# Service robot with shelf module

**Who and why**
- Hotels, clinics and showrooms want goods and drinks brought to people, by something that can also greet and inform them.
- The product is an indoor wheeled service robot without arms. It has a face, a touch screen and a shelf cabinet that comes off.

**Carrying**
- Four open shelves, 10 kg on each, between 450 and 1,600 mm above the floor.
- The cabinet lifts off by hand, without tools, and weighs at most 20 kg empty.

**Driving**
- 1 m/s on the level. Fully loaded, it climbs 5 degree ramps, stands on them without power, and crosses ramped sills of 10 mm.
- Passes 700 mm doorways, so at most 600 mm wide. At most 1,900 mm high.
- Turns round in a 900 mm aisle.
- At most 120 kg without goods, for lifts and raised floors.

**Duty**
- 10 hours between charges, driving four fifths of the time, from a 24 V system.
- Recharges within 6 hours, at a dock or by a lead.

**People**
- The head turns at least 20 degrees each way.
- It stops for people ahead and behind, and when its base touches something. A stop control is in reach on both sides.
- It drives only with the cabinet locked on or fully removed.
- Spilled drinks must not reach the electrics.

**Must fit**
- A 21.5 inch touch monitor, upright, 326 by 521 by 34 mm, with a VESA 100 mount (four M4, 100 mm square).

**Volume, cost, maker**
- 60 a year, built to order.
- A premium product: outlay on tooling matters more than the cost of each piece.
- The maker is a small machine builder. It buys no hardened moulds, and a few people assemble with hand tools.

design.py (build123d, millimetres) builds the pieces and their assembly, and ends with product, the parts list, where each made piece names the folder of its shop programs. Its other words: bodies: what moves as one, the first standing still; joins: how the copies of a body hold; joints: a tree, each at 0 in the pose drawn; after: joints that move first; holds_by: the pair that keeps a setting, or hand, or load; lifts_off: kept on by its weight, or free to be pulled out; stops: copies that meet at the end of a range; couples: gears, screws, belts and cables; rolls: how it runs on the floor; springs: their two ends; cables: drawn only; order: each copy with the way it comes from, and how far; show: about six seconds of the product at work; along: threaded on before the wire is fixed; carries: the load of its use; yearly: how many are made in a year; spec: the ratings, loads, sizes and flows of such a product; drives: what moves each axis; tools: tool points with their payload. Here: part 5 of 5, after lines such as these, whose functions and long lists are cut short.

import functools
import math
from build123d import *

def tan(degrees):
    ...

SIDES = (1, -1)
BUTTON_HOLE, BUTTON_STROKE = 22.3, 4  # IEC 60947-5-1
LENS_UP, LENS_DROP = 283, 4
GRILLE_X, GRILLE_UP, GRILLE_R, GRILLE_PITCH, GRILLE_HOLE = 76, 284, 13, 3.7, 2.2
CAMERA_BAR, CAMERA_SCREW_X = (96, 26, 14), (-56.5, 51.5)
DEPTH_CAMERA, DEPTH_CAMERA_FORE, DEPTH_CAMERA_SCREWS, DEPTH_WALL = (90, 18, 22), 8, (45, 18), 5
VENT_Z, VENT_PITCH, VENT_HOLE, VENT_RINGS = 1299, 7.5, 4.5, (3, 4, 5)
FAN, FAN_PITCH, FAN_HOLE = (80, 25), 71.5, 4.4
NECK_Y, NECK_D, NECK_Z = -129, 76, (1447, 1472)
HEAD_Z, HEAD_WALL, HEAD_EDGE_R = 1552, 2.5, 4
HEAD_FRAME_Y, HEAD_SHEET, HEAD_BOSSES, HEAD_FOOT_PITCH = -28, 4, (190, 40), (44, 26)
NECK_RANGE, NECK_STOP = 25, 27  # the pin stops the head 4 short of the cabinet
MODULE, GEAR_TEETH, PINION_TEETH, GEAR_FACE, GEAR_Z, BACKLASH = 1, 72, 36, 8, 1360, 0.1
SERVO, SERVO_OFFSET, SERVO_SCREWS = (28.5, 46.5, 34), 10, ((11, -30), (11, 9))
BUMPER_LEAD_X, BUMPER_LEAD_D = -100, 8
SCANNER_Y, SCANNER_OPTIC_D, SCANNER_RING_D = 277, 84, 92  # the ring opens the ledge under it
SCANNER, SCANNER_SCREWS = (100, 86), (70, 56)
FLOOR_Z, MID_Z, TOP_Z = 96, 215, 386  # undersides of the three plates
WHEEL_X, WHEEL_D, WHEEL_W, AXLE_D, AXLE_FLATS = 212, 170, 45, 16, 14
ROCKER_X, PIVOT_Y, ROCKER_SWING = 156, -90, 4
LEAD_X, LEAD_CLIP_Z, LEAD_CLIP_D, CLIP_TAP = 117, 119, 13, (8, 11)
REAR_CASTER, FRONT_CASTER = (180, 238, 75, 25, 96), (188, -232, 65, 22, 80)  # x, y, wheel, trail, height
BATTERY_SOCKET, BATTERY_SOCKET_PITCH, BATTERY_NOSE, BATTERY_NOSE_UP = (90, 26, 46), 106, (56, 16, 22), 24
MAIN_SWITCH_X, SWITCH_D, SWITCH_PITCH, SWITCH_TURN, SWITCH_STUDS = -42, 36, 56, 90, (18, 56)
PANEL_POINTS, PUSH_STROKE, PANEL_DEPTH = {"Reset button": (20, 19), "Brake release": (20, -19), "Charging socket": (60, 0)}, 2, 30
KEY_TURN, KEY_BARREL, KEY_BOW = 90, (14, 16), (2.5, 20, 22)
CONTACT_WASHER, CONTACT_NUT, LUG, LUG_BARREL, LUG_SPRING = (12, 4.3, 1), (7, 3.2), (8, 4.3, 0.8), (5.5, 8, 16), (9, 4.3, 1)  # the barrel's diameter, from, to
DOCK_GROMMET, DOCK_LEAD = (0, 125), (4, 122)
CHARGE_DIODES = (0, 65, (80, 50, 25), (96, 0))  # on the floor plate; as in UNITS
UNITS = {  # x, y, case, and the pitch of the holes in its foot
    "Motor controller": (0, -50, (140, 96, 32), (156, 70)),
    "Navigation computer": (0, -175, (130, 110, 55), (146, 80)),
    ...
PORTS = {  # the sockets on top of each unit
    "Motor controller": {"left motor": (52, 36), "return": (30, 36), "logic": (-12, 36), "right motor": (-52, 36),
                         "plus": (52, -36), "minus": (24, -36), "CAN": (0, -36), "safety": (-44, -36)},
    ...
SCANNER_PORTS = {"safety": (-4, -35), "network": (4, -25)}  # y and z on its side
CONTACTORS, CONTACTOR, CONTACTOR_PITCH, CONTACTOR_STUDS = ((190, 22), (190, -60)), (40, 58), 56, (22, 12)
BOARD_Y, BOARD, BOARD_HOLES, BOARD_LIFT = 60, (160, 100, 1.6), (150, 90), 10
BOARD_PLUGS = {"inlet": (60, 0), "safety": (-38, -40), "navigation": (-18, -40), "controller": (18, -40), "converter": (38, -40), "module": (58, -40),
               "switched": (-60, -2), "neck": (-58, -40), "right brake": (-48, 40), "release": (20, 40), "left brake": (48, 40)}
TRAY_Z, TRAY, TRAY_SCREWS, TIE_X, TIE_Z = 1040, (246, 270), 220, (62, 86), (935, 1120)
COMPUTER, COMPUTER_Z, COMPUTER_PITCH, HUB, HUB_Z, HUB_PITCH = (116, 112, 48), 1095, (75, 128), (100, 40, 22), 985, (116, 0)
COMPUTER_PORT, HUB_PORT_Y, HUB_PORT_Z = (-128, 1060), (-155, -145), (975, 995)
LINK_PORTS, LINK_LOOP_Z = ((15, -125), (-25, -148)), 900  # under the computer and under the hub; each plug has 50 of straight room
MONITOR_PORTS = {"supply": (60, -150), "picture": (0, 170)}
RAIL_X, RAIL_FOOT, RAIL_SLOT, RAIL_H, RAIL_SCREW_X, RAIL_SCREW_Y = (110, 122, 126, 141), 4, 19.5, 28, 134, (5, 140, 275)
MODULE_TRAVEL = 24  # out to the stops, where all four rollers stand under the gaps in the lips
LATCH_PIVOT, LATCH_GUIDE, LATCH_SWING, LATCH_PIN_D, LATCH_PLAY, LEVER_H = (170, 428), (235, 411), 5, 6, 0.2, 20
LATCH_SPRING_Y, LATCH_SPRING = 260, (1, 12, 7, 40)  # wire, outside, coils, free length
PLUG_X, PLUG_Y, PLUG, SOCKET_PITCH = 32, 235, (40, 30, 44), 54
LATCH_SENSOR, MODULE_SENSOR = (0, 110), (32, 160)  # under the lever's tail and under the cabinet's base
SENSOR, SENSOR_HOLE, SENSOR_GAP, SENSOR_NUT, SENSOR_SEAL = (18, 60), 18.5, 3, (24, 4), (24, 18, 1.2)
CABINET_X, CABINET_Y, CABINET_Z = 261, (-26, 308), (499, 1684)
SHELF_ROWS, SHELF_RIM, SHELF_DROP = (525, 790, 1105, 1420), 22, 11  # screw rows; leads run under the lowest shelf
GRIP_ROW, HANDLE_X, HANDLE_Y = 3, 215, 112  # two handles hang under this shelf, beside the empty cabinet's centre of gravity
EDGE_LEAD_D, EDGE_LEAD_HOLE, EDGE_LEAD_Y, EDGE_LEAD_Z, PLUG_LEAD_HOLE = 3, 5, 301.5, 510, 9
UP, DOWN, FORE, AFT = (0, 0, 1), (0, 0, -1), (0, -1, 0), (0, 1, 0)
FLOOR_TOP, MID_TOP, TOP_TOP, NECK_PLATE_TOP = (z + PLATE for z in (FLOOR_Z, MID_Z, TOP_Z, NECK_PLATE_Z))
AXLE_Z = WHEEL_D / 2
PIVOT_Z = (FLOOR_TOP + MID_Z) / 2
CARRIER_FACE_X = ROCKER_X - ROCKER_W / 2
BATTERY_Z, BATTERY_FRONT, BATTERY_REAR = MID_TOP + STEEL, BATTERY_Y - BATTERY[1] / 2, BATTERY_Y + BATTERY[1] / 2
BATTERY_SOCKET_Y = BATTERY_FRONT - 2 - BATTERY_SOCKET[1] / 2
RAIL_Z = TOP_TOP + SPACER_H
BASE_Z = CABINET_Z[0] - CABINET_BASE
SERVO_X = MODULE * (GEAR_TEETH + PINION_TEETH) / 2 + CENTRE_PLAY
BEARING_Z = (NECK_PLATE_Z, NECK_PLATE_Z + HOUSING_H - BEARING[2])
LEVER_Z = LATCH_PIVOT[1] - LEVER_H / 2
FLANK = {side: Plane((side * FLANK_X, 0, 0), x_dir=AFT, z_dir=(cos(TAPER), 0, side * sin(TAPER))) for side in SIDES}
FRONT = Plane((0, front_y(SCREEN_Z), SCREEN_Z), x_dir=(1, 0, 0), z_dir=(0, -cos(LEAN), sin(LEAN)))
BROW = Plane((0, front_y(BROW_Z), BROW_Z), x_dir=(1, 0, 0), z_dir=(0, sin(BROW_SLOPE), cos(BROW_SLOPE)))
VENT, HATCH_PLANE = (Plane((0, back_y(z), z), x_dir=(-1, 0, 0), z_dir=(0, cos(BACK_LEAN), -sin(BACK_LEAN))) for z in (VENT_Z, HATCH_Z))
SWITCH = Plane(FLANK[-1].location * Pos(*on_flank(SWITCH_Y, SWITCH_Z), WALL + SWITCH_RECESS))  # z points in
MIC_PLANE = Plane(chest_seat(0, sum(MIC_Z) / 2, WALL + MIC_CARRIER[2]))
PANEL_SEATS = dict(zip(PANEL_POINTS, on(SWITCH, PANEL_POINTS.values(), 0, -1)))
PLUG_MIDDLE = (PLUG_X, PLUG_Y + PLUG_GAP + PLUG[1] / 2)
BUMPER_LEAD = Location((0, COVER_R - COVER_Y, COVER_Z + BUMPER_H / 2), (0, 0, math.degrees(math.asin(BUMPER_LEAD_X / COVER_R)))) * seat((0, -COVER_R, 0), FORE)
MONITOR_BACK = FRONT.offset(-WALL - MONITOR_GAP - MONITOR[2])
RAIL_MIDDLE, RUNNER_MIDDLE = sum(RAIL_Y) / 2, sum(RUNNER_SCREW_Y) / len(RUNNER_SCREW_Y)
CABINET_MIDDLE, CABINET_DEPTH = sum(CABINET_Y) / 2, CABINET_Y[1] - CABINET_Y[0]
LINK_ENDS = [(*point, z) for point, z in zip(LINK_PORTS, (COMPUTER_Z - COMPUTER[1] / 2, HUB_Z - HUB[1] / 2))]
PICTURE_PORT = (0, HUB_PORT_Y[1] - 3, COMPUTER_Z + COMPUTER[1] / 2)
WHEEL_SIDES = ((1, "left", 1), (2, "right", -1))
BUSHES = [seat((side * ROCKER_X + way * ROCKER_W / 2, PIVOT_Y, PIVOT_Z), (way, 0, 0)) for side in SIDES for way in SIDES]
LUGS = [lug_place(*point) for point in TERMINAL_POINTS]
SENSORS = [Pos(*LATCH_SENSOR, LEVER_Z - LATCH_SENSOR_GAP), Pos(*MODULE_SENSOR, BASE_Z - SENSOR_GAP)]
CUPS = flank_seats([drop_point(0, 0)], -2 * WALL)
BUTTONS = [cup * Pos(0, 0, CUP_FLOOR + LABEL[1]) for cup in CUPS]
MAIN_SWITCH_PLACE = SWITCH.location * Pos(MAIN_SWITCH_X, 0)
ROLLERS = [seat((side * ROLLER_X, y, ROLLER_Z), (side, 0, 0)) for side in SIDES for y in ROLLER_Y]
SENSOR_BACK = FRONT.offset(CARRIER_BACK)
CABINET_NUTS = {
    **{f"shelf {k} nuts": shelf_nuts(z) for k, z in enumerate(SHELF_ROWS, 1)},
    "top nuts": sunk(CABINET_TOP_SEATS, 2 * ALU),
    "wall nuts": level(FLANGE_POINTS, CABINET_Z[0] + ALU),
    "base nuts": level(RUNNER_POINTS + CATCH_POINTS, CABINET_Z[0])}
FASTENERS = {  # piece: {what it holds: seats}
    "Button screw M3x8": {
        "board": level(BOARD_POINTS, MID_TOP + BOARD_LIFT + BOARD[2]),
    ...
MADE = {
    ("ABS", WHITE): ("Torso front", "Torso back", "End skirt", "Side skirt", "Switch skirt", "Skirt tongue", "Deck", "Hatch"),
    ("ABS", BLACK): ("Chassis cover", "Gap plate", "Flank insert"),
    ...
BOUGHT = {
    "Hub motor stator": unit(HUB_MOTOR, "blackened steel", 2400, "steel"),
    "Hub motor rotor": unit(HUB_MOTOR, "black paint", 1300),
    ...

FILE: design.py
# ---------------------------------------------------------------- copies by name, and the steps that put them in
def numbered(piece, first, last):
    return [f"{piece}-{k}" for k in range(first, last + 1)]


def single(*pieces):
    return [f"{piece}-1" for piece in pieces]


def seated(*jobs):
    """Name and seat of each fastener that does one of these jobs."""
    rows = [(f"{piece}-{k}", job, place) for piece, work in FASTENERS.items()
            for k, (job, place) in enumerate([(job, place) for job, seats in work.items() for place in seats], 1)]
    return [(name, place) for name, job, place in rows if job in jobs]


def named(*jobs):
    return [name for name, _ in seated(*jobs)]


def rounded_off(vector):
    return [round(value, 5) + 0.0 for value in vector]


def put(names, way=None, travel=60):
    names = [names] if isinstance(names, str) else list(names)
    return {"put": names, **({"from": rounded_off(way), "travel": travel} if way is not None else {})}


def fix(*jobs, travel=30, side=1):
    """One step for each direction that these fasteners come from."""
    ways = {}
    for name, place in seated(*jobs):
        ways.setdefault(tuple(rounded_off(place.z_axis.direction * side)), []).append(name)
    return [put(names, way, travel) for way, names in ways.items()]


def group(name, steps, way, travel):
    return [{"group": name, "steps": steps}, put(f"@{name}", way, travel)]


def caster_unit(piece, k):
    return put([f"{piece} {part}-{k}" for part in ("plate", "fork", "wheel")], DOWN)


def rocker_unit(k, side, way):
    bushes = [put(f"Pivot bush-{n}", BUSHES[n - 1].z_axis.direction, 20) for n in (2 * k - 1, 2 * k)]
    motor = [f"{piece}-{k}" for piece in ("Hub motor stator", "Hub motor rotor", "Drive tyre")]
    steps = [put(f"Wheel carrier-{k}"), *bushes, put(f"Lead clip-{k}", (-way, 0, 0), 10), put(f"Caster arm-{k}", DOWN), *fix(f"{side} arm"),
             caster_unit("Front caster", k), *fix(f"{side} front caster"), put(motor, DOWN, 180), put(f"Axle clamp-{k}", DOWN), *fix(f"{side} axle")]
    return group(f"{side} rocker", steps, (way, 0, 0), 140)


def strip_unit(k):
    return group(f"strip {k}", [put(f"Contact strip-{k}"), put([named(job)[k - 1] for job in ("contact studs", "terminals")], DOWN, 30)], DOWN, 30)


def rail_unit(k):
    return group(f"rail {k}", [put(RAILS[k - 1]), put(f"Rail pin-{k}", UP, 35), *fix(f"rail stop {k}"), *fix(f"rail lock {k}")], UP, 60)


def stop_panel(k):
    out = CUPS[k - 1].z_axis.direction
    steps = [put(f"Flank insert-{k}"), put(f"Button cup-{k}", out, 30), put(f"Stop button shield-{k}", out, 40),
             put([f"Stop button-{k}", f"Stop button cap-{k}"], out), put(f"Ring nut-{k}", -out, 40)]
    return group(f"stop panel {k}", steps, out, 80)


def bearing(k):
    return [f"Bearing outer ring-{k}", f"Bearing inner ring-{k}"]


def shelf_unit(k):
    handles = [*fix("handle studs", travel=15, side=-1), put(numbered("Handle", 1, 2), DOWN, 20), *fix("handle locks", travel=12)] if k == GRIP_ROW else []
    return group(f"shelf {k}", [put(SHELF_NAMES[k - 1]), *fix(f"shelf {k} nuts", travel=5), *handles], AFT, CABINET_DEPTH + 10)


def runner_unit(k):
    rollers = [put([f"Roller stud-{n}", f"Roller-{n}"], (SIDES[k - 1], 0, 0), 20) for n in (2 * k - 1, 2 * k)]
    return group(f"runner {k}", [put(f"Runner-{k}"), *rollers, put(named("roller locks")[2 * k - 2:2 * k], (-SIDES[k - 1], 0, 0), 15)], DOWN, 60)


RAILS, SKIRTS = single("Deck rail", "Right deck rail"), single("Side skirt", "Switch skirt")
SHELF_NAMES = numbered("Shelf", 1, GRIP_ROW - 1) + single("Grip shelf") + numbered("Shelf", GRIP_ROW, len(SHELF_ROWS) - 1)
ENDS = ((1, FORE), (2, AFT))
FLANKS = ((1, (1, 0, 0)), (2, (-1, 0, 0)))
ORDER = [
    put("Floor plate-1"), put(numbered("Grommet", 1, 3), UP, 20), caster_unit("Caster", 1), caster_unit("Caster", 2), *fix("rear casters"),
    put(numbered("Spacer", 1, 2), DOWN), *fix("contact posts"),
    *group("dock contacts", [put("Contact block-1"), *strip_unit(1), *strip_unit(2), *fix("contact washers"), *fix("contact locks", "terminal nuts"),
                             put(numbered("Ring lug", 1, 2), UP, 20), *fix("terminal springs"), *fix("terminal locks")], DOWN, 40),
    *fix("contact block"), put("Charge diodes-1", UP), *fix("charge diodes"),
    *group("pivot", [put("Pivot shaft-1"), *[put(f"Pivot post-{k}", way, 70) for k, way in FLANKS], *fix("pivot shaft")], UP, 60), *fix("pivot posts"),
    put(numbered("Buffer", 1, 2), UP), *[step for side in WHEEL_SIDES for step in rocker_unit(*side)], *fix("pivot washers"), *fix("pivots"),
    *[step for k in (1, 2) for step in group(f"buffer post {k}", [put(f"Buffer post-{k}"), put(f"Buffer-{k + 2}", DOWN)], UP, 90)],
    put(numbered("Lower post", 1, 2), UP), *fix("lower posts"), put(numbered("Cover rail", 1, 2), DOWN, 100), *fix("cover rails"),
    *[step for k, way in ENDS for step in group(f"cover {k}", [put(f"Chassis cover-{k}"), put(f"Bumper-{k}", way, 380), put(f"Gap plate-{k}", UP)], UP, 200)],
    *fix("covers"),
    *group("electronics", [
        put("Mid plate-1"), put(numbered("Post pin", 1, 4) + numbered("Grommet", 4, 8), UP, 20), put(numbered("Laser scanner", 1, 2), DOWN), *fix("scanners"),
        put(numbered("Skirt hanger", 1, 6), DOWN), put(single("Shell bracket", "Battery tray"), UP), *fix("hangers", "front bracket"),
        put(single("Battery socket") + numbered("Battery contact", 1, 2), UP), *fix("battery socket"),
        put(single(*UNITS) + numbered("Contactor", 1, 2), UP), *fix("units"), *fix("board posts"), put("Power board-1", UP), *fix("board"),
        put(numbered("Upper post", 1, 4) + numbered("Torso post", 1, 2), UP), *fix("upper posts", "torso posts")], UP, 130),
    *fix("mid plate"),
    *group("switches", [put("Switch bracket-1"), *fix("switch nuts", travel=5), put(single("Main switch", "Main switch knob"), -SWITCH.z_dir, 70), *fix("main switch"),
                        *[put(single(*pieces), -SWITCH.z_dir, 40) for pieces in (("Reset button", "Reset button cap"), ("Brake release", "Brake release key"), ("Charging socket",))],
                        put(numbered("Ring nut", 3, 5), SWITCH.z_dir, 35)], UP, 40), *fix("switch bracket"),
    *[put(f"Side frame-{k}", way) for k, way in FLANKS], *fix("side frames"),
    put("Battery-1", AFT, 220), put("Shell bracket-2", AFT), *fix("battery", "rear bracket"),
    *group("top plate", [
        put("Top plate-1"), put(numbered("Grommet", 9, 11), UP, 20), put(numbered("Spacer", 3, 8) + numbered("Shell bracket", 3, 6), UP),
        *fix("rail posts", "top brackets", "spring seat"), put("Latch spring-1", UP),
        put("Latch bracket-1", UP), *fix("latch bracket"), put("Drip tray-1", UP), *fix("drip tray"),
        *group("drain", [put("Drain hose-1"), put("Hose clip-1", UP, 20)], DOWN, 30), put("Proximity sensor-1", UP), *fix("latch sensor nuts", travel=40),
        *group("latch", [put("Latch lever-1"), put("Release paddle-1", UP), *fix("paddle")], UP, 60), *fix("latch"), *fix("latch locks", travel=12),
        put("Module socket-1", UP), *fix("socket")], UP, 1000),
    *fix("top plate", "top tabs"),
    put(named("slot nuts") + numbered("Cable ring", 1, 4), UP, 1000), put(numbered("Post bracket", 1, 2), FORE), *fix("post brackets"),
    *group("tray", [put("Computer tray-1"), *fix("tray nuts", travel=5)], FORE, 80), *fix("tray"), put(single("Screen computer", "USB hub"), AFT), *fix("tray units"),
    put(single("Left flank rail", "Right flank rail"), FORE, 120), *fix("flank rails"), *fix("back posts"),
    *group("screen", [put("Touch monitor-1"), put("Screen bracket-1", -FRONT.z_dir), *fix("monitor")], FORE, 200), *fix("screen bracket"),
    *group("neck drive", [
        put("Neck plate-1"), put("Neck housing-1", UP), *fix("neck housing"), put(bearing(1), DOWN),  # each bearing is pressed by the one ring that grips
        *group("spindle", [put("Neck-1"), put(bearing(2), DOWN)], UP, 60),
        *group("gear", [put("Neck gear-1"), put("Neck stop pin-1", UP, 25), put("Cable sleeve-1", DOWN, 15)], DOWN, 30), *fix("gear"),
        put(single("Neck servo", "Servo horn"), UP, 20), *fix("servo"), put("Neck pinion-1", DOWN, 25), *fix("pinion"), *fix("shoulder posts")], UP, 60),
    *fix("neck plate"), *stop_panel(1), *stop_panel(2),
    *group("torso front", [
        put("Torso front-1"),
        *group("sensors", [put("Sensor carrier-1"), put(single("Camera bar") + numbered("Speaker", 1, 2), -FRONT.z_dir, 20), *fix("cameras"),
                           put("Depth camera-1", -BROW.y_dir, 30), *fix("depth camera")], -FRONT.z_dir, 120),
        *group("microphones", [put("Microphone carrier-1"), put("Microphone array-1", -MIC_PLANE.z_dir, 20), *fix("microphones")], AFT, 100),
        *fix("carriers")], FORE, 250),
    *fix("torso front"),
    {"group": "torso back", "steps": [put("Torso back-1"), put(single("Fan") + named("hatch nuts"), -VENT.z_dir), *fix("fan", travel=40), *fix("fan locks")]},
    {"put": ["@torso back"], "path": [[0, 50, 0], [0, 0, 100], [0, 250, 0]]}, *fix("torso back"),
    put("Hatch-1", HATCH_PLANE.z_dir), *fix("hatch"),
    *group("left skirt", [put("Side skirt-1"), put(numbered("Skirt tongue", 1, 2), -FLANK[1].z_dir, 20)], (1, 0, 0), 40),
    *group("right skirt", [put("Switch skirt-1"), put(numbered("Skirt tongue", 3, 4) + single("Switch well"), SWITCH.z_dir, 20)], (-1, 0, 0), 40),
    *[put(f"End skirt-{k}", way, 150) for k, way in ENDS], *fix("side skirts", "end skirts"),
    put("Deck seal-1", AFT, 20),
    {"group": "deck", "steps": [put("Deck-1"), put(numbered("Deck grommet", 1, 6), UP, 20), put("Socket collar-1", DOWN, 30),
                                put("Proximity sensor-2", UP), put("Sensor seal-1", UP), *fix("module sensor nuts", travel=60)]},
    {"put": ["@deck"], "path": [[0, 0, 80], [0, 500, 0]]}, *fix("deck"), *rail_unit(1), *rail_unit(2), *fix("deck rails"),
    *group("face", [put("Head frame-1"), put("Face display-1", FORE), *fix("display")], UP, 40), *fix("head frame"), put("Cable bush-1", UP, 15),
    *group("head front", [put("Head front-1"), put("Face window-1", FORE, 20)], FORE, 80), *fix("head front"), put("Head rear-1", AFT, 80), *fix("head rear"),
    {"group": "cabinet", "steps": [
        put("Cabinet wall-1"), *fix("wall nuts", travel=5), *[step for k in range(1, 5) for step in shelf_unit(k)], *fix("shelves"),
        *group("cabinet base", [put("Cabinet base-1"), *fix("base nuts", travel=5), *runner_unit(1), *runner_unit(2), put(single("Catch", "Module plug"), DOWN),
                                *fix("runners", "plug")], DOWN, 40), *fix("cabinet base"),
        *group("cabinet top", [put("Cabinet top-1"), *fix("top nuts", travel=5), *fix("top studs", travel=15, side=-1)], UP, 40), *fix("cabinet top", "top locks"),
        {"put": numbered("Shelf mat", 1, 4), "path": [[0, 0, 30], [0, CABINET_DEPTH, 0]]},
        *[put(f"Cabinet edge-{k}", Vector(side, 1, 0).normalized(), 40) for k, side in enumerate(SIDES, 1)]]},  # their leads are joined to the plug before the base goes on
    {"put": ["@cabinet"], "path": [[0, MODULE_TRAVEL, 0], [0, 0, 60], [0, 400, 0]]},  # set down into the rails and rolled home; its catch rides over the sprung hook
]


# ---------------------------------------------------------------- cables
def cable(d, colour, *corner_points):
    """A run from corner to corner, bent at 3.2 diameters; a corner that isn't on the frame starts with its body's name."""
    bodies = [point[0] if isinstance(point[0], str) else "frame" for point in corner_points]
    points = [Vector(point[-3:]) for point in corner_points]
    ways = [(b - a).normalized() for a, b in zip(points, points[1:])]
    through = [(bodies[0], points[0], ways[0])]
    for body, point, before, after in zip(bodies[1:], points[1:], ways, ways[1:]):
        reach = 3.2 * d * tan(before.get_angle(after) / 2) + 0.5
        through += [(body, point - before * reach, before), (body, point + after * reach, after)]
    through.append((bodies[-1], points[-1], ways[-1]))
    return {"d": d, "finish": f"{colour} rubber", "through": [[body, [round(value, 2) for value in point], rounded_off(way)] for body, point, way in through]}


def rise(x, y, z0, z1):
    return (x, y, z0), (x, y, z1)


def crossing(d, colour, start, end, z, *corner_points):
    """From the last point of each end straight up or down to the level z, and across there."""
    plan = [start[-1][:2], *corner_points, end[-1][:2]]
    return cable(d, colour, *start, *[(x, y, z) for x, y in plan], *end[::-1])


def behind(plane, x, y, depth, run):
    return [tuple(plane.from_local_coords((x, y, -reach))) for reach in (depth, depth + run)]


PORT_FACES = {**{name: (x, y, MID_TOP + case[2]) for name, (x, y, case, _) in UNITS.items()},
              "Battery socket": (0, BATTERY_SOCKET_Y, BATTERY_Z + BATTERY_SOCKET[2]), "Charge diodes": (*CHARGE_DIODES[:2], FLOOR_TOP + CHARGE_DIODES[2][2])}


def port(unit_name, name):
    x, y, z = PORT_FACES[unit_name]
    across, along = PORTS[unit_name][name]
    return [(x + across, y + along, z)]


def plug(name, offset=0):
    x, y = BOARD_PLUGS[name]
    return [(x, BOARD_Y + y + offset, MID_TOP + BOARD_LIFT + BOARD[2])]


def contactor_stud(k, way):
    x, y = CONTACTORS[k - 1]
    return [(x, y + way * CONTACTOR_STUDS[0] / 2, MID_TOP + CONTACTOR[1] + CONTACTOR_STUDS[1])]


def contactor_tap(k, way):
    """A second lug on a stud."""
    x, y, z = contactor_stud(k, way)[0]
    return [(x, y + way * reach, z - 5) for reach in (5, 22)]


def coil_lead(k):
    x, y = CONTACTORS[k - 1]
    return [(x - CONTACTOR[0] / 2 - reach, y, MID_TOP + CONTACTOR[1] / 2) for reach in (0, 20)]


def switch_stud(way, run):
    return behind(SWITCH, MAIN_SWITCH_X, way * SWITCH_STUDS[0] / 2, -SWITCH_STUDS[1], -run)


def panel_lead(name, run):
    return behind(SWITCH, *PANEL_POINTS[name], -PANEL_DEPTH, -run)


def wheel_lead(name, y, bow, top):
    """Out of the axle, through the clip on the carrier, and in a loose bow up to the grommet."""
    side, body = {"left": 1, "right": -1}[name], f"{name} rocker"
    swinging = [(body, side * x, y, z) for x, z in ((CARRIER_FACE_X - 1, AXLE_Z), (LEAD_X, AXLE_Z), (LEAD_X, LEAD_CLIP_Z + 14))]
    return swinging + [(side * x, y, z) for x, y, z in (bow, top)]


def motor_lead(name):
    return wheel_lead(name, 2.5, (94, 14, 162), (104, 5, 194))


def brake_lead(name):
    return wheel_lead(name, -3.5, (102, -12, 162), (112, 2, 194))


def scanner_lead(end, name, x, y):
    along, up = SCANNER_PORTS[name]
    return [(end * (SCANNER[0] / 2 + reach), end * (SCANNER_Y - along), MID_Z + up) for reach in (0, abs(x) - 76)] + [(x, y, MID_Z + up)]


def bumper_lead(way, x, y):
    x0, y0, z = (BUMPER_LEAD * Pos(0, 0, -1)).position
    return [(way * x0, way * y0, z), (way * BUMPER_LEAD_X, way * -320, z), (way * BUMPER_LEAD_X, way * -180, z), (x, y, z)]


def dock_lead(side):
    x, y, z = (LUGS[side < 0] * Pos(LUG_BARREL[2], 0, LUG_BARREL[0] / 2)).position
    return [(x, y, z), (side * DOCK_LEAD[0], DOCK_LEAD[1], z)]


def charge_lead(name, x, y, z):
    """From the diodes to a place under the mid plate's grommet."""
    start = port("Charge diodes", name)[0]
    return [start, (*start[:2], z), (x, y, z)]


def sensor_tail(k):
    return [tuple((SENSORS[k - 1] * Pos(0, 0, -SENSOR[1])).position)]


def module_lead(x, y, z):
    middle = PLUG_Y - PLUG[1] / 2
    return [(PLUG_X + PLUG[0] / 2, middle, z), (x, middle, z), (x, y, z)]


def stop_lead(side):
    x, y, z = (BUTTONS[side < 0] * Pos(0, 0, -32)).position
    return [(x, y, z), (side * 77, y, z - 4), (side * 77, y, 600), (side * 77, -150, 480)]


def computer_lead(side):
    y, z = COMPUTER_PORT
    return [(side * COMPUTER[0] / 2, y, z), *rise(side * TIE_X[1], y, z, 940), (side * 72, -140, 860)]


def speaker_lead(side, colour, offset):
    start = MIC_PLANE.from_local_coords((side * 12, offset - 6, -4))
    x = side * (GRILLE_X + 2 * offset)
    return cable(1.5, colour, tuple(start), (x, start.Y, start.Z), (x, -171, 1345), *behind(SENSOR_BACK, x, GRILLE_UP, 5, 11)[::-1])


def edge_lead(side):
    """From a cabinet edge, under the lowest shelf, and down into the plug."""
    x, y = PLUG_MIDDLE
    bend, end = side * (CABINET_X - 16), x + 2 * side
    plan = [(side * CABINET_X, EDGE_LEAD_Y), (bend, EDGE_LEAD_Y), (bend, y), (end, y)]
    return cable(EDGE_LEAD_D, "yellow", *[("module", *point, EDGE_LEAD_Z) for point in plan], ("module", end, y, BASE_Z))


def hub_port(side, y, z, x):
    return (side * HUB[0] / 2, y, z), (side * x, y, z)


MIC_PORT = tuple(MIC_PLANE.from_local_coords((-12, 5, -4)))
DEPTH_PORT = tuple(BROW.from_local_coords((-DEPTH_CAMERA[0] / 2, -DEPTH_CAMERA_FORE, 18)))
SERVO_BACK = NECK_Y - SERVO_OFFSET + SERVO[1] / 2
SERVO_LEAD = [(SERVO_X + 8, SERVO_BACK, 1405), *rise(SERVO_X + 8, -100, 1405, 1330), (78, -143.5, 1250)]
MONITOR_LEAD = [*behind(MONITOR_BACK, *MONITOR_PORTS["supply"], 0, 40), (66, -147, 780)]

HUB_LEAD = [(HUB[0] / 2, HUB_PORT_Y[0], HUB_PORT_Z[0]), (71, -152, HUB_PORT_Z[0])]

# Supply rails
#   24 V drive: battery 25.2 V 80 Ah, its socket, 50 A fuse, main switch, two contactors in series, motor controller (2 x 15 A, 30 A peak); 6 mm2 single cores.
#       Each hub motor has its phases, Hall sensors and encoder in one cable to the motor controller, which takes CAN from the navigation computer.
#   24 V switched: from the second contactor's outlet over a 2 A fuse on the power board, up the left post to the neck servo (0.7 A); its bus and encoder go to the hub.
#   24 V logic: from the first contactor's inlet to the power board, 12 A. Fused outlets: safety controller 4 A (with scanners, contactor coils and brakes),
#       navigation computer 3 A, motor controller's logic 2 A (it counts on through a stop), converter 5 A, module socket 2 A.
#   Brakes, 0.6 A each: one output of the safety controller feeds both coils, and another works their low-side switches on the board; it reads each coil back.
#       Each coil discharges into a 33 V clamp, so that the brakes close in about 0.03 s.
#       The key switch on the panel lifts them with the contactors open, so that staff can push the robot; above 0.3 m/s the safety controller drops them until it is reset.
#   12 V: converter, 10 A, up the left post to screen computer, monitor and hub; the hub feeds the fan.
#   5 V: USB from the hub to cameras, microphones (whose amplifier drives the speakers) and, through the neck's bore, the face display.
#   Run time: 120 W standing with the brakes on and 190 W under way; nine tenths of 2,016 Wh last 10.3 hours if it drives four fifths of the time.
#   Charge: 29.4 V 16 A from the dock contacts or from the socket on the switch panel, each through its own ideal diode, then over a 20 A fuse to the battery's charge port.
#       The diodes keep both the battery and the other charger off the bare contacts; the dock switches on when the robot calls it by radio.
#       With the rear skirt and its bracket off, the battery slides out backward.
#   Stop: both buttons and both bumpers go on two channels to the safety controller. It drops the contactors (wheels and neck) and the brakes until the blue button resets it.
#       It takes both encoders from the motor controller and switches the scanners' fields by speed and direction; a scanner's trip is a watched ramp, then STO.
#   Module: one sensor sees the cabinet anywhere on the rails, one sees the latch shut, and the plug's loop closes in the last 6 of the way home. The safety controller
#       frees the drives only with all three, or with neither cabinet nor plug. The loop runs through both cabinet edges to an 8k2 resistor in the plug:
#       a touch shorts it, which stops the robot like a bumper, and an open loop means no plug.
#   Data: the navigation computer reads safety controller, scanners, battery, and the module's identity.
CABLES = [
    crossing(6, "red", port("Battery socket", "plus"), port("Main fuse", "inlet"), 300),
    crossing(6, "red", port("Main fuse", "outlet"), switch_stud(-1, 36), 340),
    crossing(6, "red", switch_stud(1, 22), contactor_stud(1, 1), 375),
    crossing(6, "red", contactor_stud(1, -1), contactor_stud(2, 1), 320),
    crossing(6, "red", contactor_stud(2, -1), port("Motor controller", "plus"), 325),
    crossing(6, "black", port("Battery socket", "minus"), port("Motor controller", "minus"), 300, (-20, 115)),
    crossing(4, "red", contactor_tap(1, 1), plug("inlet", -2.5), 315),
    crossing(4, "black", port("Motor controller", "return"), plug("inlet", 2.5), 320),
    crossing(4, "red", contactor_tap(2, -1), plug("switched"), 315),
    crossing(4, "red", dock_lead(1), port("Charge diodes", "dock plus"), 155),
    crossing(4, "black", dock_lead(-1), port("Charge diodes", "dock minus"), 155),
    cable(6, "black", *panel_lead("Charging socket", 24), (-108, 92, 295), *charge_lead("charger", -108, 92, 180)[::-1]),
    crossing(4, "red", charge_lead("plus", -99, 84, 155), port("Charge fuse", "inlet"), 320),
    crossing(4, "red", port("Charge fuse", "outlet"), port("Battery socket", "charge plus"), 300),
    crossing(4, "black", charge_lead("minus", -101, 93, 190), port("Battery socket", "charge minus"), 315),
    crossing(6, "black", motor_lead("left"), port("Motor controller", "left motor"), 285),
    crossing(6, "black", motor_lead("right"), port("Motor controller", "right motor"), 280),
    crossing(4, "grey", brake_lead("left"), plug("left brake"), 275),
    crossing(4, "grey", brake_lead("right"), plug("right brake"), 275),
    crossing(4, "grey", plug("safety"), port("Safety controller", "supply"), 330),
    crossing(4, "grey", plug("navigation"), port("Navigation computer", "supply"), 295),
    crossing(4, "grey", plug("controller"), port("Motor controller", "logic"), 275),
    crossing(5, "grey", plug("converter"), port("Converter", "inlet"), 275, (150, -125)),
    crossing(4, "grey", plug("module"), module_lead(70, 121, 430), 320),
    crossing(4, "grey", plug("neck"), SERVO_LEAD, 305),
    crossing(5, "grey", port("Converter", "computer"), computer_lead(1), 345),
    crossing(4, "grey", port("Converter", "monitor"), MONITOR_LEAD, 280),
    crossing(4, "grey", port("Converter", "hub"), HUB_LEAD, 350),
    crossing(5, "yellow", plug("release"), port("Safety controller", "release"), 350),
    crossing(5, "yellow", port("Motor controller", "safety"), port("Safety controller", "drive"), 335),
    crossing(4, "yellow", coil_lead(1), port("Safety controller", "contactor 1"), 350),
    crossing(4, "yellow", coil_lead(2), port("Safety controller", "contactor 2"), 345, (-130, -120)),
    crossing(4, "yellow", scanner_lead(-1, "safety", -98, -269), port("Safety controller", "front scanner"), 330),
    crossing(4, "yellow", scanner_lead(1, "safety", 108, 84), port("Safety controller", "rear scanner"), 330),
    crossing(4, "yellow", bumper_lead(1, -108, 84), port("Safety controller", "front bumper"), 335),
    crossing(4, "yellow", bumper_lead(-1, 102.5, 94), port("Safety controller", "rear bumper"), 330),
    crossing(4, "yellow", stop_lead(1), port("Safety controller", "left stop"), 355, (105, -200)),
    crossing(4, "yellow", stop_lead(-1), port("Safety controller", "right stop"), 340, (-135, -230)),
    crossing(4, "yellow", panel_lead("Reset button", 16), port("Safety controller", "reset"), 345),
    crossing(4, "yellow", panel_lead("Brake release", 28), port("Safety controller", "key"), 330),
    crossing(4, "yellow", sensor_tail(1), port("Safety controller", "latch"), 340, (-100, 60)),
    crossing(4, "yellow", [*sensor_tail(2), (*MODULE_SENSOR, 402), (78, 131, 402)], port("Safety controller", "module"), 360, (30, 100)),
    crossing(4, "yellow", module_lead(70, 131, 412), port("Safety controller", "plug"), 345),
    crossing(4, "blue", port("Motor controller", "CAN"), port("Navigation computer", "CAN"), 295),
    crossing(4, "blue", port("Battery socket", "data"), port("Navigation computer", "battery"), 310),
    crossing(4, "blue", module_lead(78, 121, 421), port("Navigation computer", "module"), 365),
    crossing(4, "green", port("Safety controller", "network"), port("Navigation computer", "safety"), 330, (-135, -200)),
    crossing(4, "green", scanner_lead(-1, "network", -93, -261), port("Navigation computer", "front scanner"), 295),
    crossing(4, "green", scanner_lead(1, "network", 99, 85), port("Navigation computer", "rear scanner"), 295),
    crossing(4, "green", computer_lead(-1), port("Navigation computer", "screen"), 295),
    crossing(4, "grey", LINK_ENDS[:1], LINK_ENDS[1:], LINK_LOOP_Z),
    cable(5, "black", PICTURE_PORT, *behind(MONITOR_BACK, *MONITOR_PORTS["picture"], 0, 40)[::-1]),
    cable(4, "black", *hub_port(-1, -155, 995, 66), (-66, -155, 1250), (-30, -155, 1275), *behind(SENSOR_BACK, -30, LENS_UP, CAMERA_BAR[2], 20)[::-1]),
    cable(4, "black", *hub_port(-1, -155, 975, 76), (-76, -155, 1270), (-63, -160, 1305), (-63, *DEPTH_PORT[1:]), DEPTH_PORT),
    cable(4, "black", *hub_port(-1, -145, 995, 66), (-66, -145, 1310), (-56, -174, 1360), (-56, *MIC_PORT[1:]), MIC_PORT),
    cable(4, "black", *hub_port(-1, -145, 975, 76), (-76, -145, 1200), (-76, -125, 1260), *rise(0, NECK_Y, 1300, 1365), ("head", 0, NECK_Y, 1500),
          ("head", 0, NECK_Y, HEAD_Z), ("head", 0, NECK_Y + HEAD_FRAME_Y - HEAD_SHEET, HEAD_Z)),
    cable(4, "black", *hub_port(1, -155, 995, 66), (66, -155, 1250), *rise(SERVO_X, -100, 1330, 1395), (SERVO_X, SERVO_BACK, 1395)),
    cable(4, "black", *hub_port(1, -145, 995, 66), (66, -145, 1200), (66, -92, VENT_Z), (FAN[0] / 2, -92, VENT_Z)),
    *[speaker_lead(side, colour, offset) for side in SIDES for colour, offset in (("red", 2), ("black", -2))],
    *[edge_lead(side) for side in SIDES],
]

# ---------------------------------------------------------------- the product
CASTER_NAMES = [(f"{end} {side}", piece, k, way * caster[0], caster, f"{side} rocker" if end == "front" else "frame")
                for end, piece, caster in (("rear", "Caster", REAR_CASTER), ("front", "Front caster", FRONT_CASTER)) for k, side, way in WHEEL_SIDES]
MODULE_COPIES = (single("Cabinet wall", "Cabinet top", "Cabinet base", "Catch", "Module plug") + SHELF_NAMES + numbered("Shelf mat", 1, 4)
                 + numbered("Runner", 1, 2) + numbered("Roller stud", 1, 4) + numbered("Cabinet edge", 1, 2) + numbered("Handle", 1, 2) + named("handle studs", "handle locks")
                 + named("roller locks", "shelves", "cabinet top", "cabinet base", "runners", "plug", "top studs", "top locks", *CABINET_NUTS))

product = {
    "name": "Service robot with shelf module",
    "yearly": 60,
    "pieces": {**{name: {"folder": name.lower().replace(" ", "_"), "material": material, "finish": finish}
                  for (material, finish), names in MADE.items() for name in names}, **BOUGHT},
    "bodies": {
        "frame": single("Floor plate"),
        **{f"{side} rocker": [f"{piece}-{k}" for piece in ("Wheel carrier", "Axle clamp", "Lead clip", "Hub motor stator", "Caster arm", "Front caster plate")]
           + numbered("Pivot bush", 2 * k - 1, 2 * k) + named(f"{side} axle", f"{side} arm", f"{side} front caster") for k, side, _ in WHEEL_SIDES},
        **{f"{side} wheel": [f"Hub motor rotor-{k}", f"Drive tyre-{k}"] for k, side, _ in WHEEL_SIDES},
        **{f"{name} fork": [f"{piece} fork-{k}"] for name, piece, k, *_ in CASTER_NAMES},
        **{f"{name} caster": [f"{piece} wheel-{k}"] for name, piece, k, *_ in CASTER_NAMES},
        "head": single("Neck", "Neck gear", "Neck stop pin", "Cable bush", "Cable sleeve", "Head frame", "Face display", "Head front", "Face window", "Head rear")
        + numbered("Bearing inner ring", 1, 2) + named("gear", "head frame", "display", "head front", "head rear"),
        "pinion": single("Neck pinion", "Servo horn") + named("pinion"),
        "latch": single("Latch lever", "Release paddle") + named("paddle"),
        "module": MODULE_COPIES,
        **{f"roller {k}": [f"Roller-{k}"] for k in range(1, 5)},
        "main switch": single("Main switch knob"),
        "reset button": single("Reset button cap"),
        "brake release": single("Brake release key"),
        **{f"{side} stop": [f"Stop button cap-{k}"] for k, side, _ in WHEEL_SIDES},
    },
    "joins": [
        *[[f"Pivot bush-{k}", f"Wheel carrier-{(k + 1) // 2}", "press"] for k in range(1, 5)],  # drawn as fitted; sold 0.05 over
        *[[f"Buffer-{k}", "Floor plate-1", "glue"] for k in (1, 2)],
        *[[f"Buffer-{k + 2}", f"Buffer post-{k}", "glue"] for k in (1, 2)],
        *[[f"Post pin-{k}", "Mid plate-1", "press"] for k in range(1, 5)],
        ["Switch well-1", "Switch skirt-1", "glue"],
        *[[f"Cable ring-{k}", f"Torso post-{(k + 1) // 2}", "clamp"] for k in range(1, 5)],  # these rings and the lead clips open to take the cables
        *[[name, f"Contact strip-{k}", "press"] for job in ("contact studs", "terminals") for k, name in enumerate(named(job), 1)],
        *[[f"{piece}-{k}", f"{base}-{k}", "glue"] for k in (1, 2)  # a bumper sticks by its own foam tape
          for piece, base in (("Bumper", "Chassis cover"), ("Gap plate", "Chassis cover"), ("Button cup", "Flank insert"))],
        *[[f"Skirt tongue-{k}", SKIRTS[k > 2], "glue"] for k in range(1, 5)],
        *[[f"Rail pin-{k}", rail, "press"] for k, rail in enumerate(RAILS, 1)],
        ["Socket collar-1", "Deck-1", "glue"],
        ["Deck seal-1", "Torso back-1", "glue"],
        ["Drain hose-1", "Drip tray-1", "press"],
        ["Hose clip-1", "Drain hose-1", "clamp"],
        *[[f"Speaker-{k}", "Sensor carrier-1", "glue"] for k in (1, 2)],
        *[[name, "Torso back-1", "glue"] for name in named("hatch nuts")],
        ["Bearing outer ring-1", "Neck housing-1", "press"],
        ["Bearing inner ring-2", "Neck-1", "press"],
        ["Neck stop pin-1", "Neck gear-1", "press"],
        ["Cable bush-1", "Neck-1", "press"],
        ["Cable sleeve-1", "Neck gear-1", "press"],
        ["Face window-1", "Head front-1", "glue"],
        *[[name, shelf, "press"] for k, shelf in enumerate(SHELF_NAMES, 1) for name in named(f"shelf {k} nuts")],  # the sheet flows into each nut's and stud's groove
        *[[name, f"{piece}-1", "press"] for piece, *jobs in (("Cabinet top", "top nuts", "top studs"), ("Cabinet wall", "wall nuts"), ("Cabinet base", "base nuts"),
                                                             ("Computer tray", "tray nuts"), ("Switch bracket", "switch nuts"), ("Grip shelf", "handle studs"))
          for name in named(*jobs)],
        *[[f"Shelf mat-{k}", shelf, "rests"] for k, shelf in enumerate(SHELF_NAMES, 1)],
        *[[f"Cabinet edge-{k}", "Cabinet wall-1", "glue"] for k in (1, 2)],
    ],
    "joints": [
        *[{"name": f"{side} rocker", "type": "hinge", "on": "frame", "moves": f"{side} rocker", "at": [way * ROCKER_X, PIVOT_Y, PIVOT_Z], "axis": [1, 0, 0],
           "range": [-ROCKER_SWING, ROCKER_SWING], "holds_by": "load"} for _, side, way in WHEEL_SIDES],
        *[{"name": f"{side} wheel", "type": "hinge", "on": f"{side} rocker", "moves": f"{side} wheel", "at": [way * WHEEL_X, 0, AXLE_Z], "axis": [1, 0, 0]}
          for _, side, way in WHEEL_SIDES],
        *[{"name": f"{name} swivel", "type": "hinge", "on": body, "moves": f"{name} fork", "at": [x, y, height - 11], "axis": UP}
          for name, _, _, x, (_, y, _, _, height), body in CASTER_NAMES],
        *[{"name": f"{name} caster", "type": "hinge", "on": f"{name} fork", "moves": f"{name} caster", "at": [x, y + trail, wheel / 2], "axis": [1, 0, 0]}
          for name, _, _, x, (_, y, wheel, trail, _), _ in CASTER_NAMES],
        {"name": "neck", "type": "hinge", "on": "frame", "moves": "head", "at": [0, NECK_Y, BEARING_Z[1]], "axis": UP, "range": [-NECK_RANGE, NECK_RANGE]},
        {"name": "pinion", "type": "hinge", "on": "frame", "moves": "pinion", "at": [SERVO_X, NECK_Y, NECK_PLATE_TOP], "axis": UP},
        {"name": "latch", "type": "hinge", "on": "frame", "moves": "latch", "at": [0, *LATCH_PIVOT], "axis": [-1, 0, 0], "range": [0, LATCH_SWING]},
        {"name": "module", "type": "slide", "on": "frame", "moves": "module", "at": [0, RAIL_MIDDLE, RAIL_Z + RAIL_FOOT], "axis": AFT,
         "range": [0, MODULE_TRAVEL], "after": {"latch": LATCH_SWING}, "lifts_off": True},  # at its out-stop
        *[{"name": f"roller {k}", "type": "hinge", "on": "module", "moves": f"roller {k}", "at": rounded_off(place.position), "axis": [1, 0, 0]}
          for k, place in enumerate(ROLLERS, 1)],
        {"name": "main switch", "type": "hinge", "on": "frame", "moves": "main switch", "at": rounded_off(MAIN_SWITCH_PLACE.position),
         "axis": rounded_off(SWITCH.z_dir), "range": [0, SWITCH_TURN], "holds_by": single("Main switch", "Main switch knob")},
        {"name": "reset button", "type": "slide", "on": "frame", "moves": "reset button", "at": rounded_off(PANEL_SEATS["Reset button"].position),
         "axis": rounded_off(SWITCH.z_dir), "range": [0, PUSH_STROKE]},
        {"name": "brake release", "type": "hinge", "on": "frame", "moves": "brake release", "at": rounded_off(PANEL_SEATS["Brake release"].position),
         "axis": rounded_off(SWITCH.z_dir), "range": [0, KEY_TURN], "holds_by": single("Brake release", "Brake release key")},
        *[{"name": f"{side} stop", "type": "slide", "on": "frame", "moves": f"{side} stop", "at": rounded_off(BUTTONS[k - 1].position),
           "axis": rounded_off(-BUTTONS[k - 1].z_axis.direction), "range": [0, BUTTON_STROKE]} for k, side, _ in WHEEL_SIDES],
    ],
    "stops": [
        *[{"joint": f"{side} rocker", "at": way * ROCKER_SWING, "between": [f"Wheel carrier-{k}", f"Buffer-{k + (2 if way > 0 else 0)}"]}
          for k, side, _ in WHEEL_SIDES for way in SIDES],
        *[{"joint": "latch", "at": angle, "between": ["Latch lever-1", "Shoulder screw-2"]} for angle in (0, LATCH_SWING)],
        *[{"joint": "module", "at": end, "between": ["Roller-1", stop]} for end, stop in ((0, "Rail pin-1"), (MODULE_TRAVEL, *named("rail stop 1")))],
    ],
    "couples": [{"follows": "pinion", "drive": "neck", "ratio": -GEAR_TEETH / PINION_TEETH, "between": ["Neck pinion-1", "Neck gear-1"]}],
    "springs": [{"copy": "Latch spring-1", "from": ["frame", [0, LATCH_SPRING_Y, TOP_TOP]], "to": ["latch", [0, LATCH_SPRING_Y, LEVER_Z]]}],
    # The rockers let a drive wheel follow the floor 11 above or below the casters' line, as at the foot of a ramp. Sills must be ramped, and 10 high at most.
    # Loaded, 5 degrees ask 6.4 N m of each motor and 5.2 of each brake; ramps are taken at 0.5 m/s.
    "rolls": {"along": FORE, "wheels": [[f"{side} wheel", f"Drive tyre-{k}"] for k, side, _ in WHEEL_SIDES]
              + [[f"{name} caster", f"{piece} wheel-{k}"] for name, piece, k, *_ in CASTER_NAMES]},
    "drives": [
        *[{"joint": f"{side} wheel", "by": [f"Hub motor stator-{k}", f"Hub motor rotor-{k}"], "rated": 8, "peak": 15, "speed": 674, "brake": True}
          for k, side, _ in WHEEL_SIDES],
        {"joint": "neck", "by": single("Neck servo", "Servo horn"), "rated": 1, "peak": 2.7, "speed": 60},  # the servo's own figures; it is capped at 0.3 N m at the neck, to spare fingers
    ],
    "tools": [{"on": shelf, "at": [0, CABINET_MIDDLE, z], "payload_kg": 10} for shelf, z in zip(SHELF_NAMES, SHELF_ROWS)],
    "carries": [{"on": [shelf], "newtons": 100} for shelf in SHELF_NAMES],
    "cables": CABLES,
    "order": ORDER,
    "show": [
        {"move": {"neck": NECK_RANGE}, "seconds": 0.7},
        {"move": {"neck": 0, "roll": 600}, "seconds": 1.8},
        {"move": {"neck": -NECK_RANGE}, "seconds": 0.7},
        {"move": {"neck": 0, "latch": LATCH_SWING}, "seconds": 0.6},
        {"move": {"module": MODULE_TRAVEL}, "seconds": 1},
        {"move": {"module": 0}, "seconds": 1},
        {"move": {"latch": 0}, "seconds": 0.3},
    ],
    "spec": {"grams": 90000, "size": [554, 753, CABINET_Z[1]], "volts": 24, "run_hours": 10, "mates": [["Screen bracket-1", "VESA 100"]]},
}
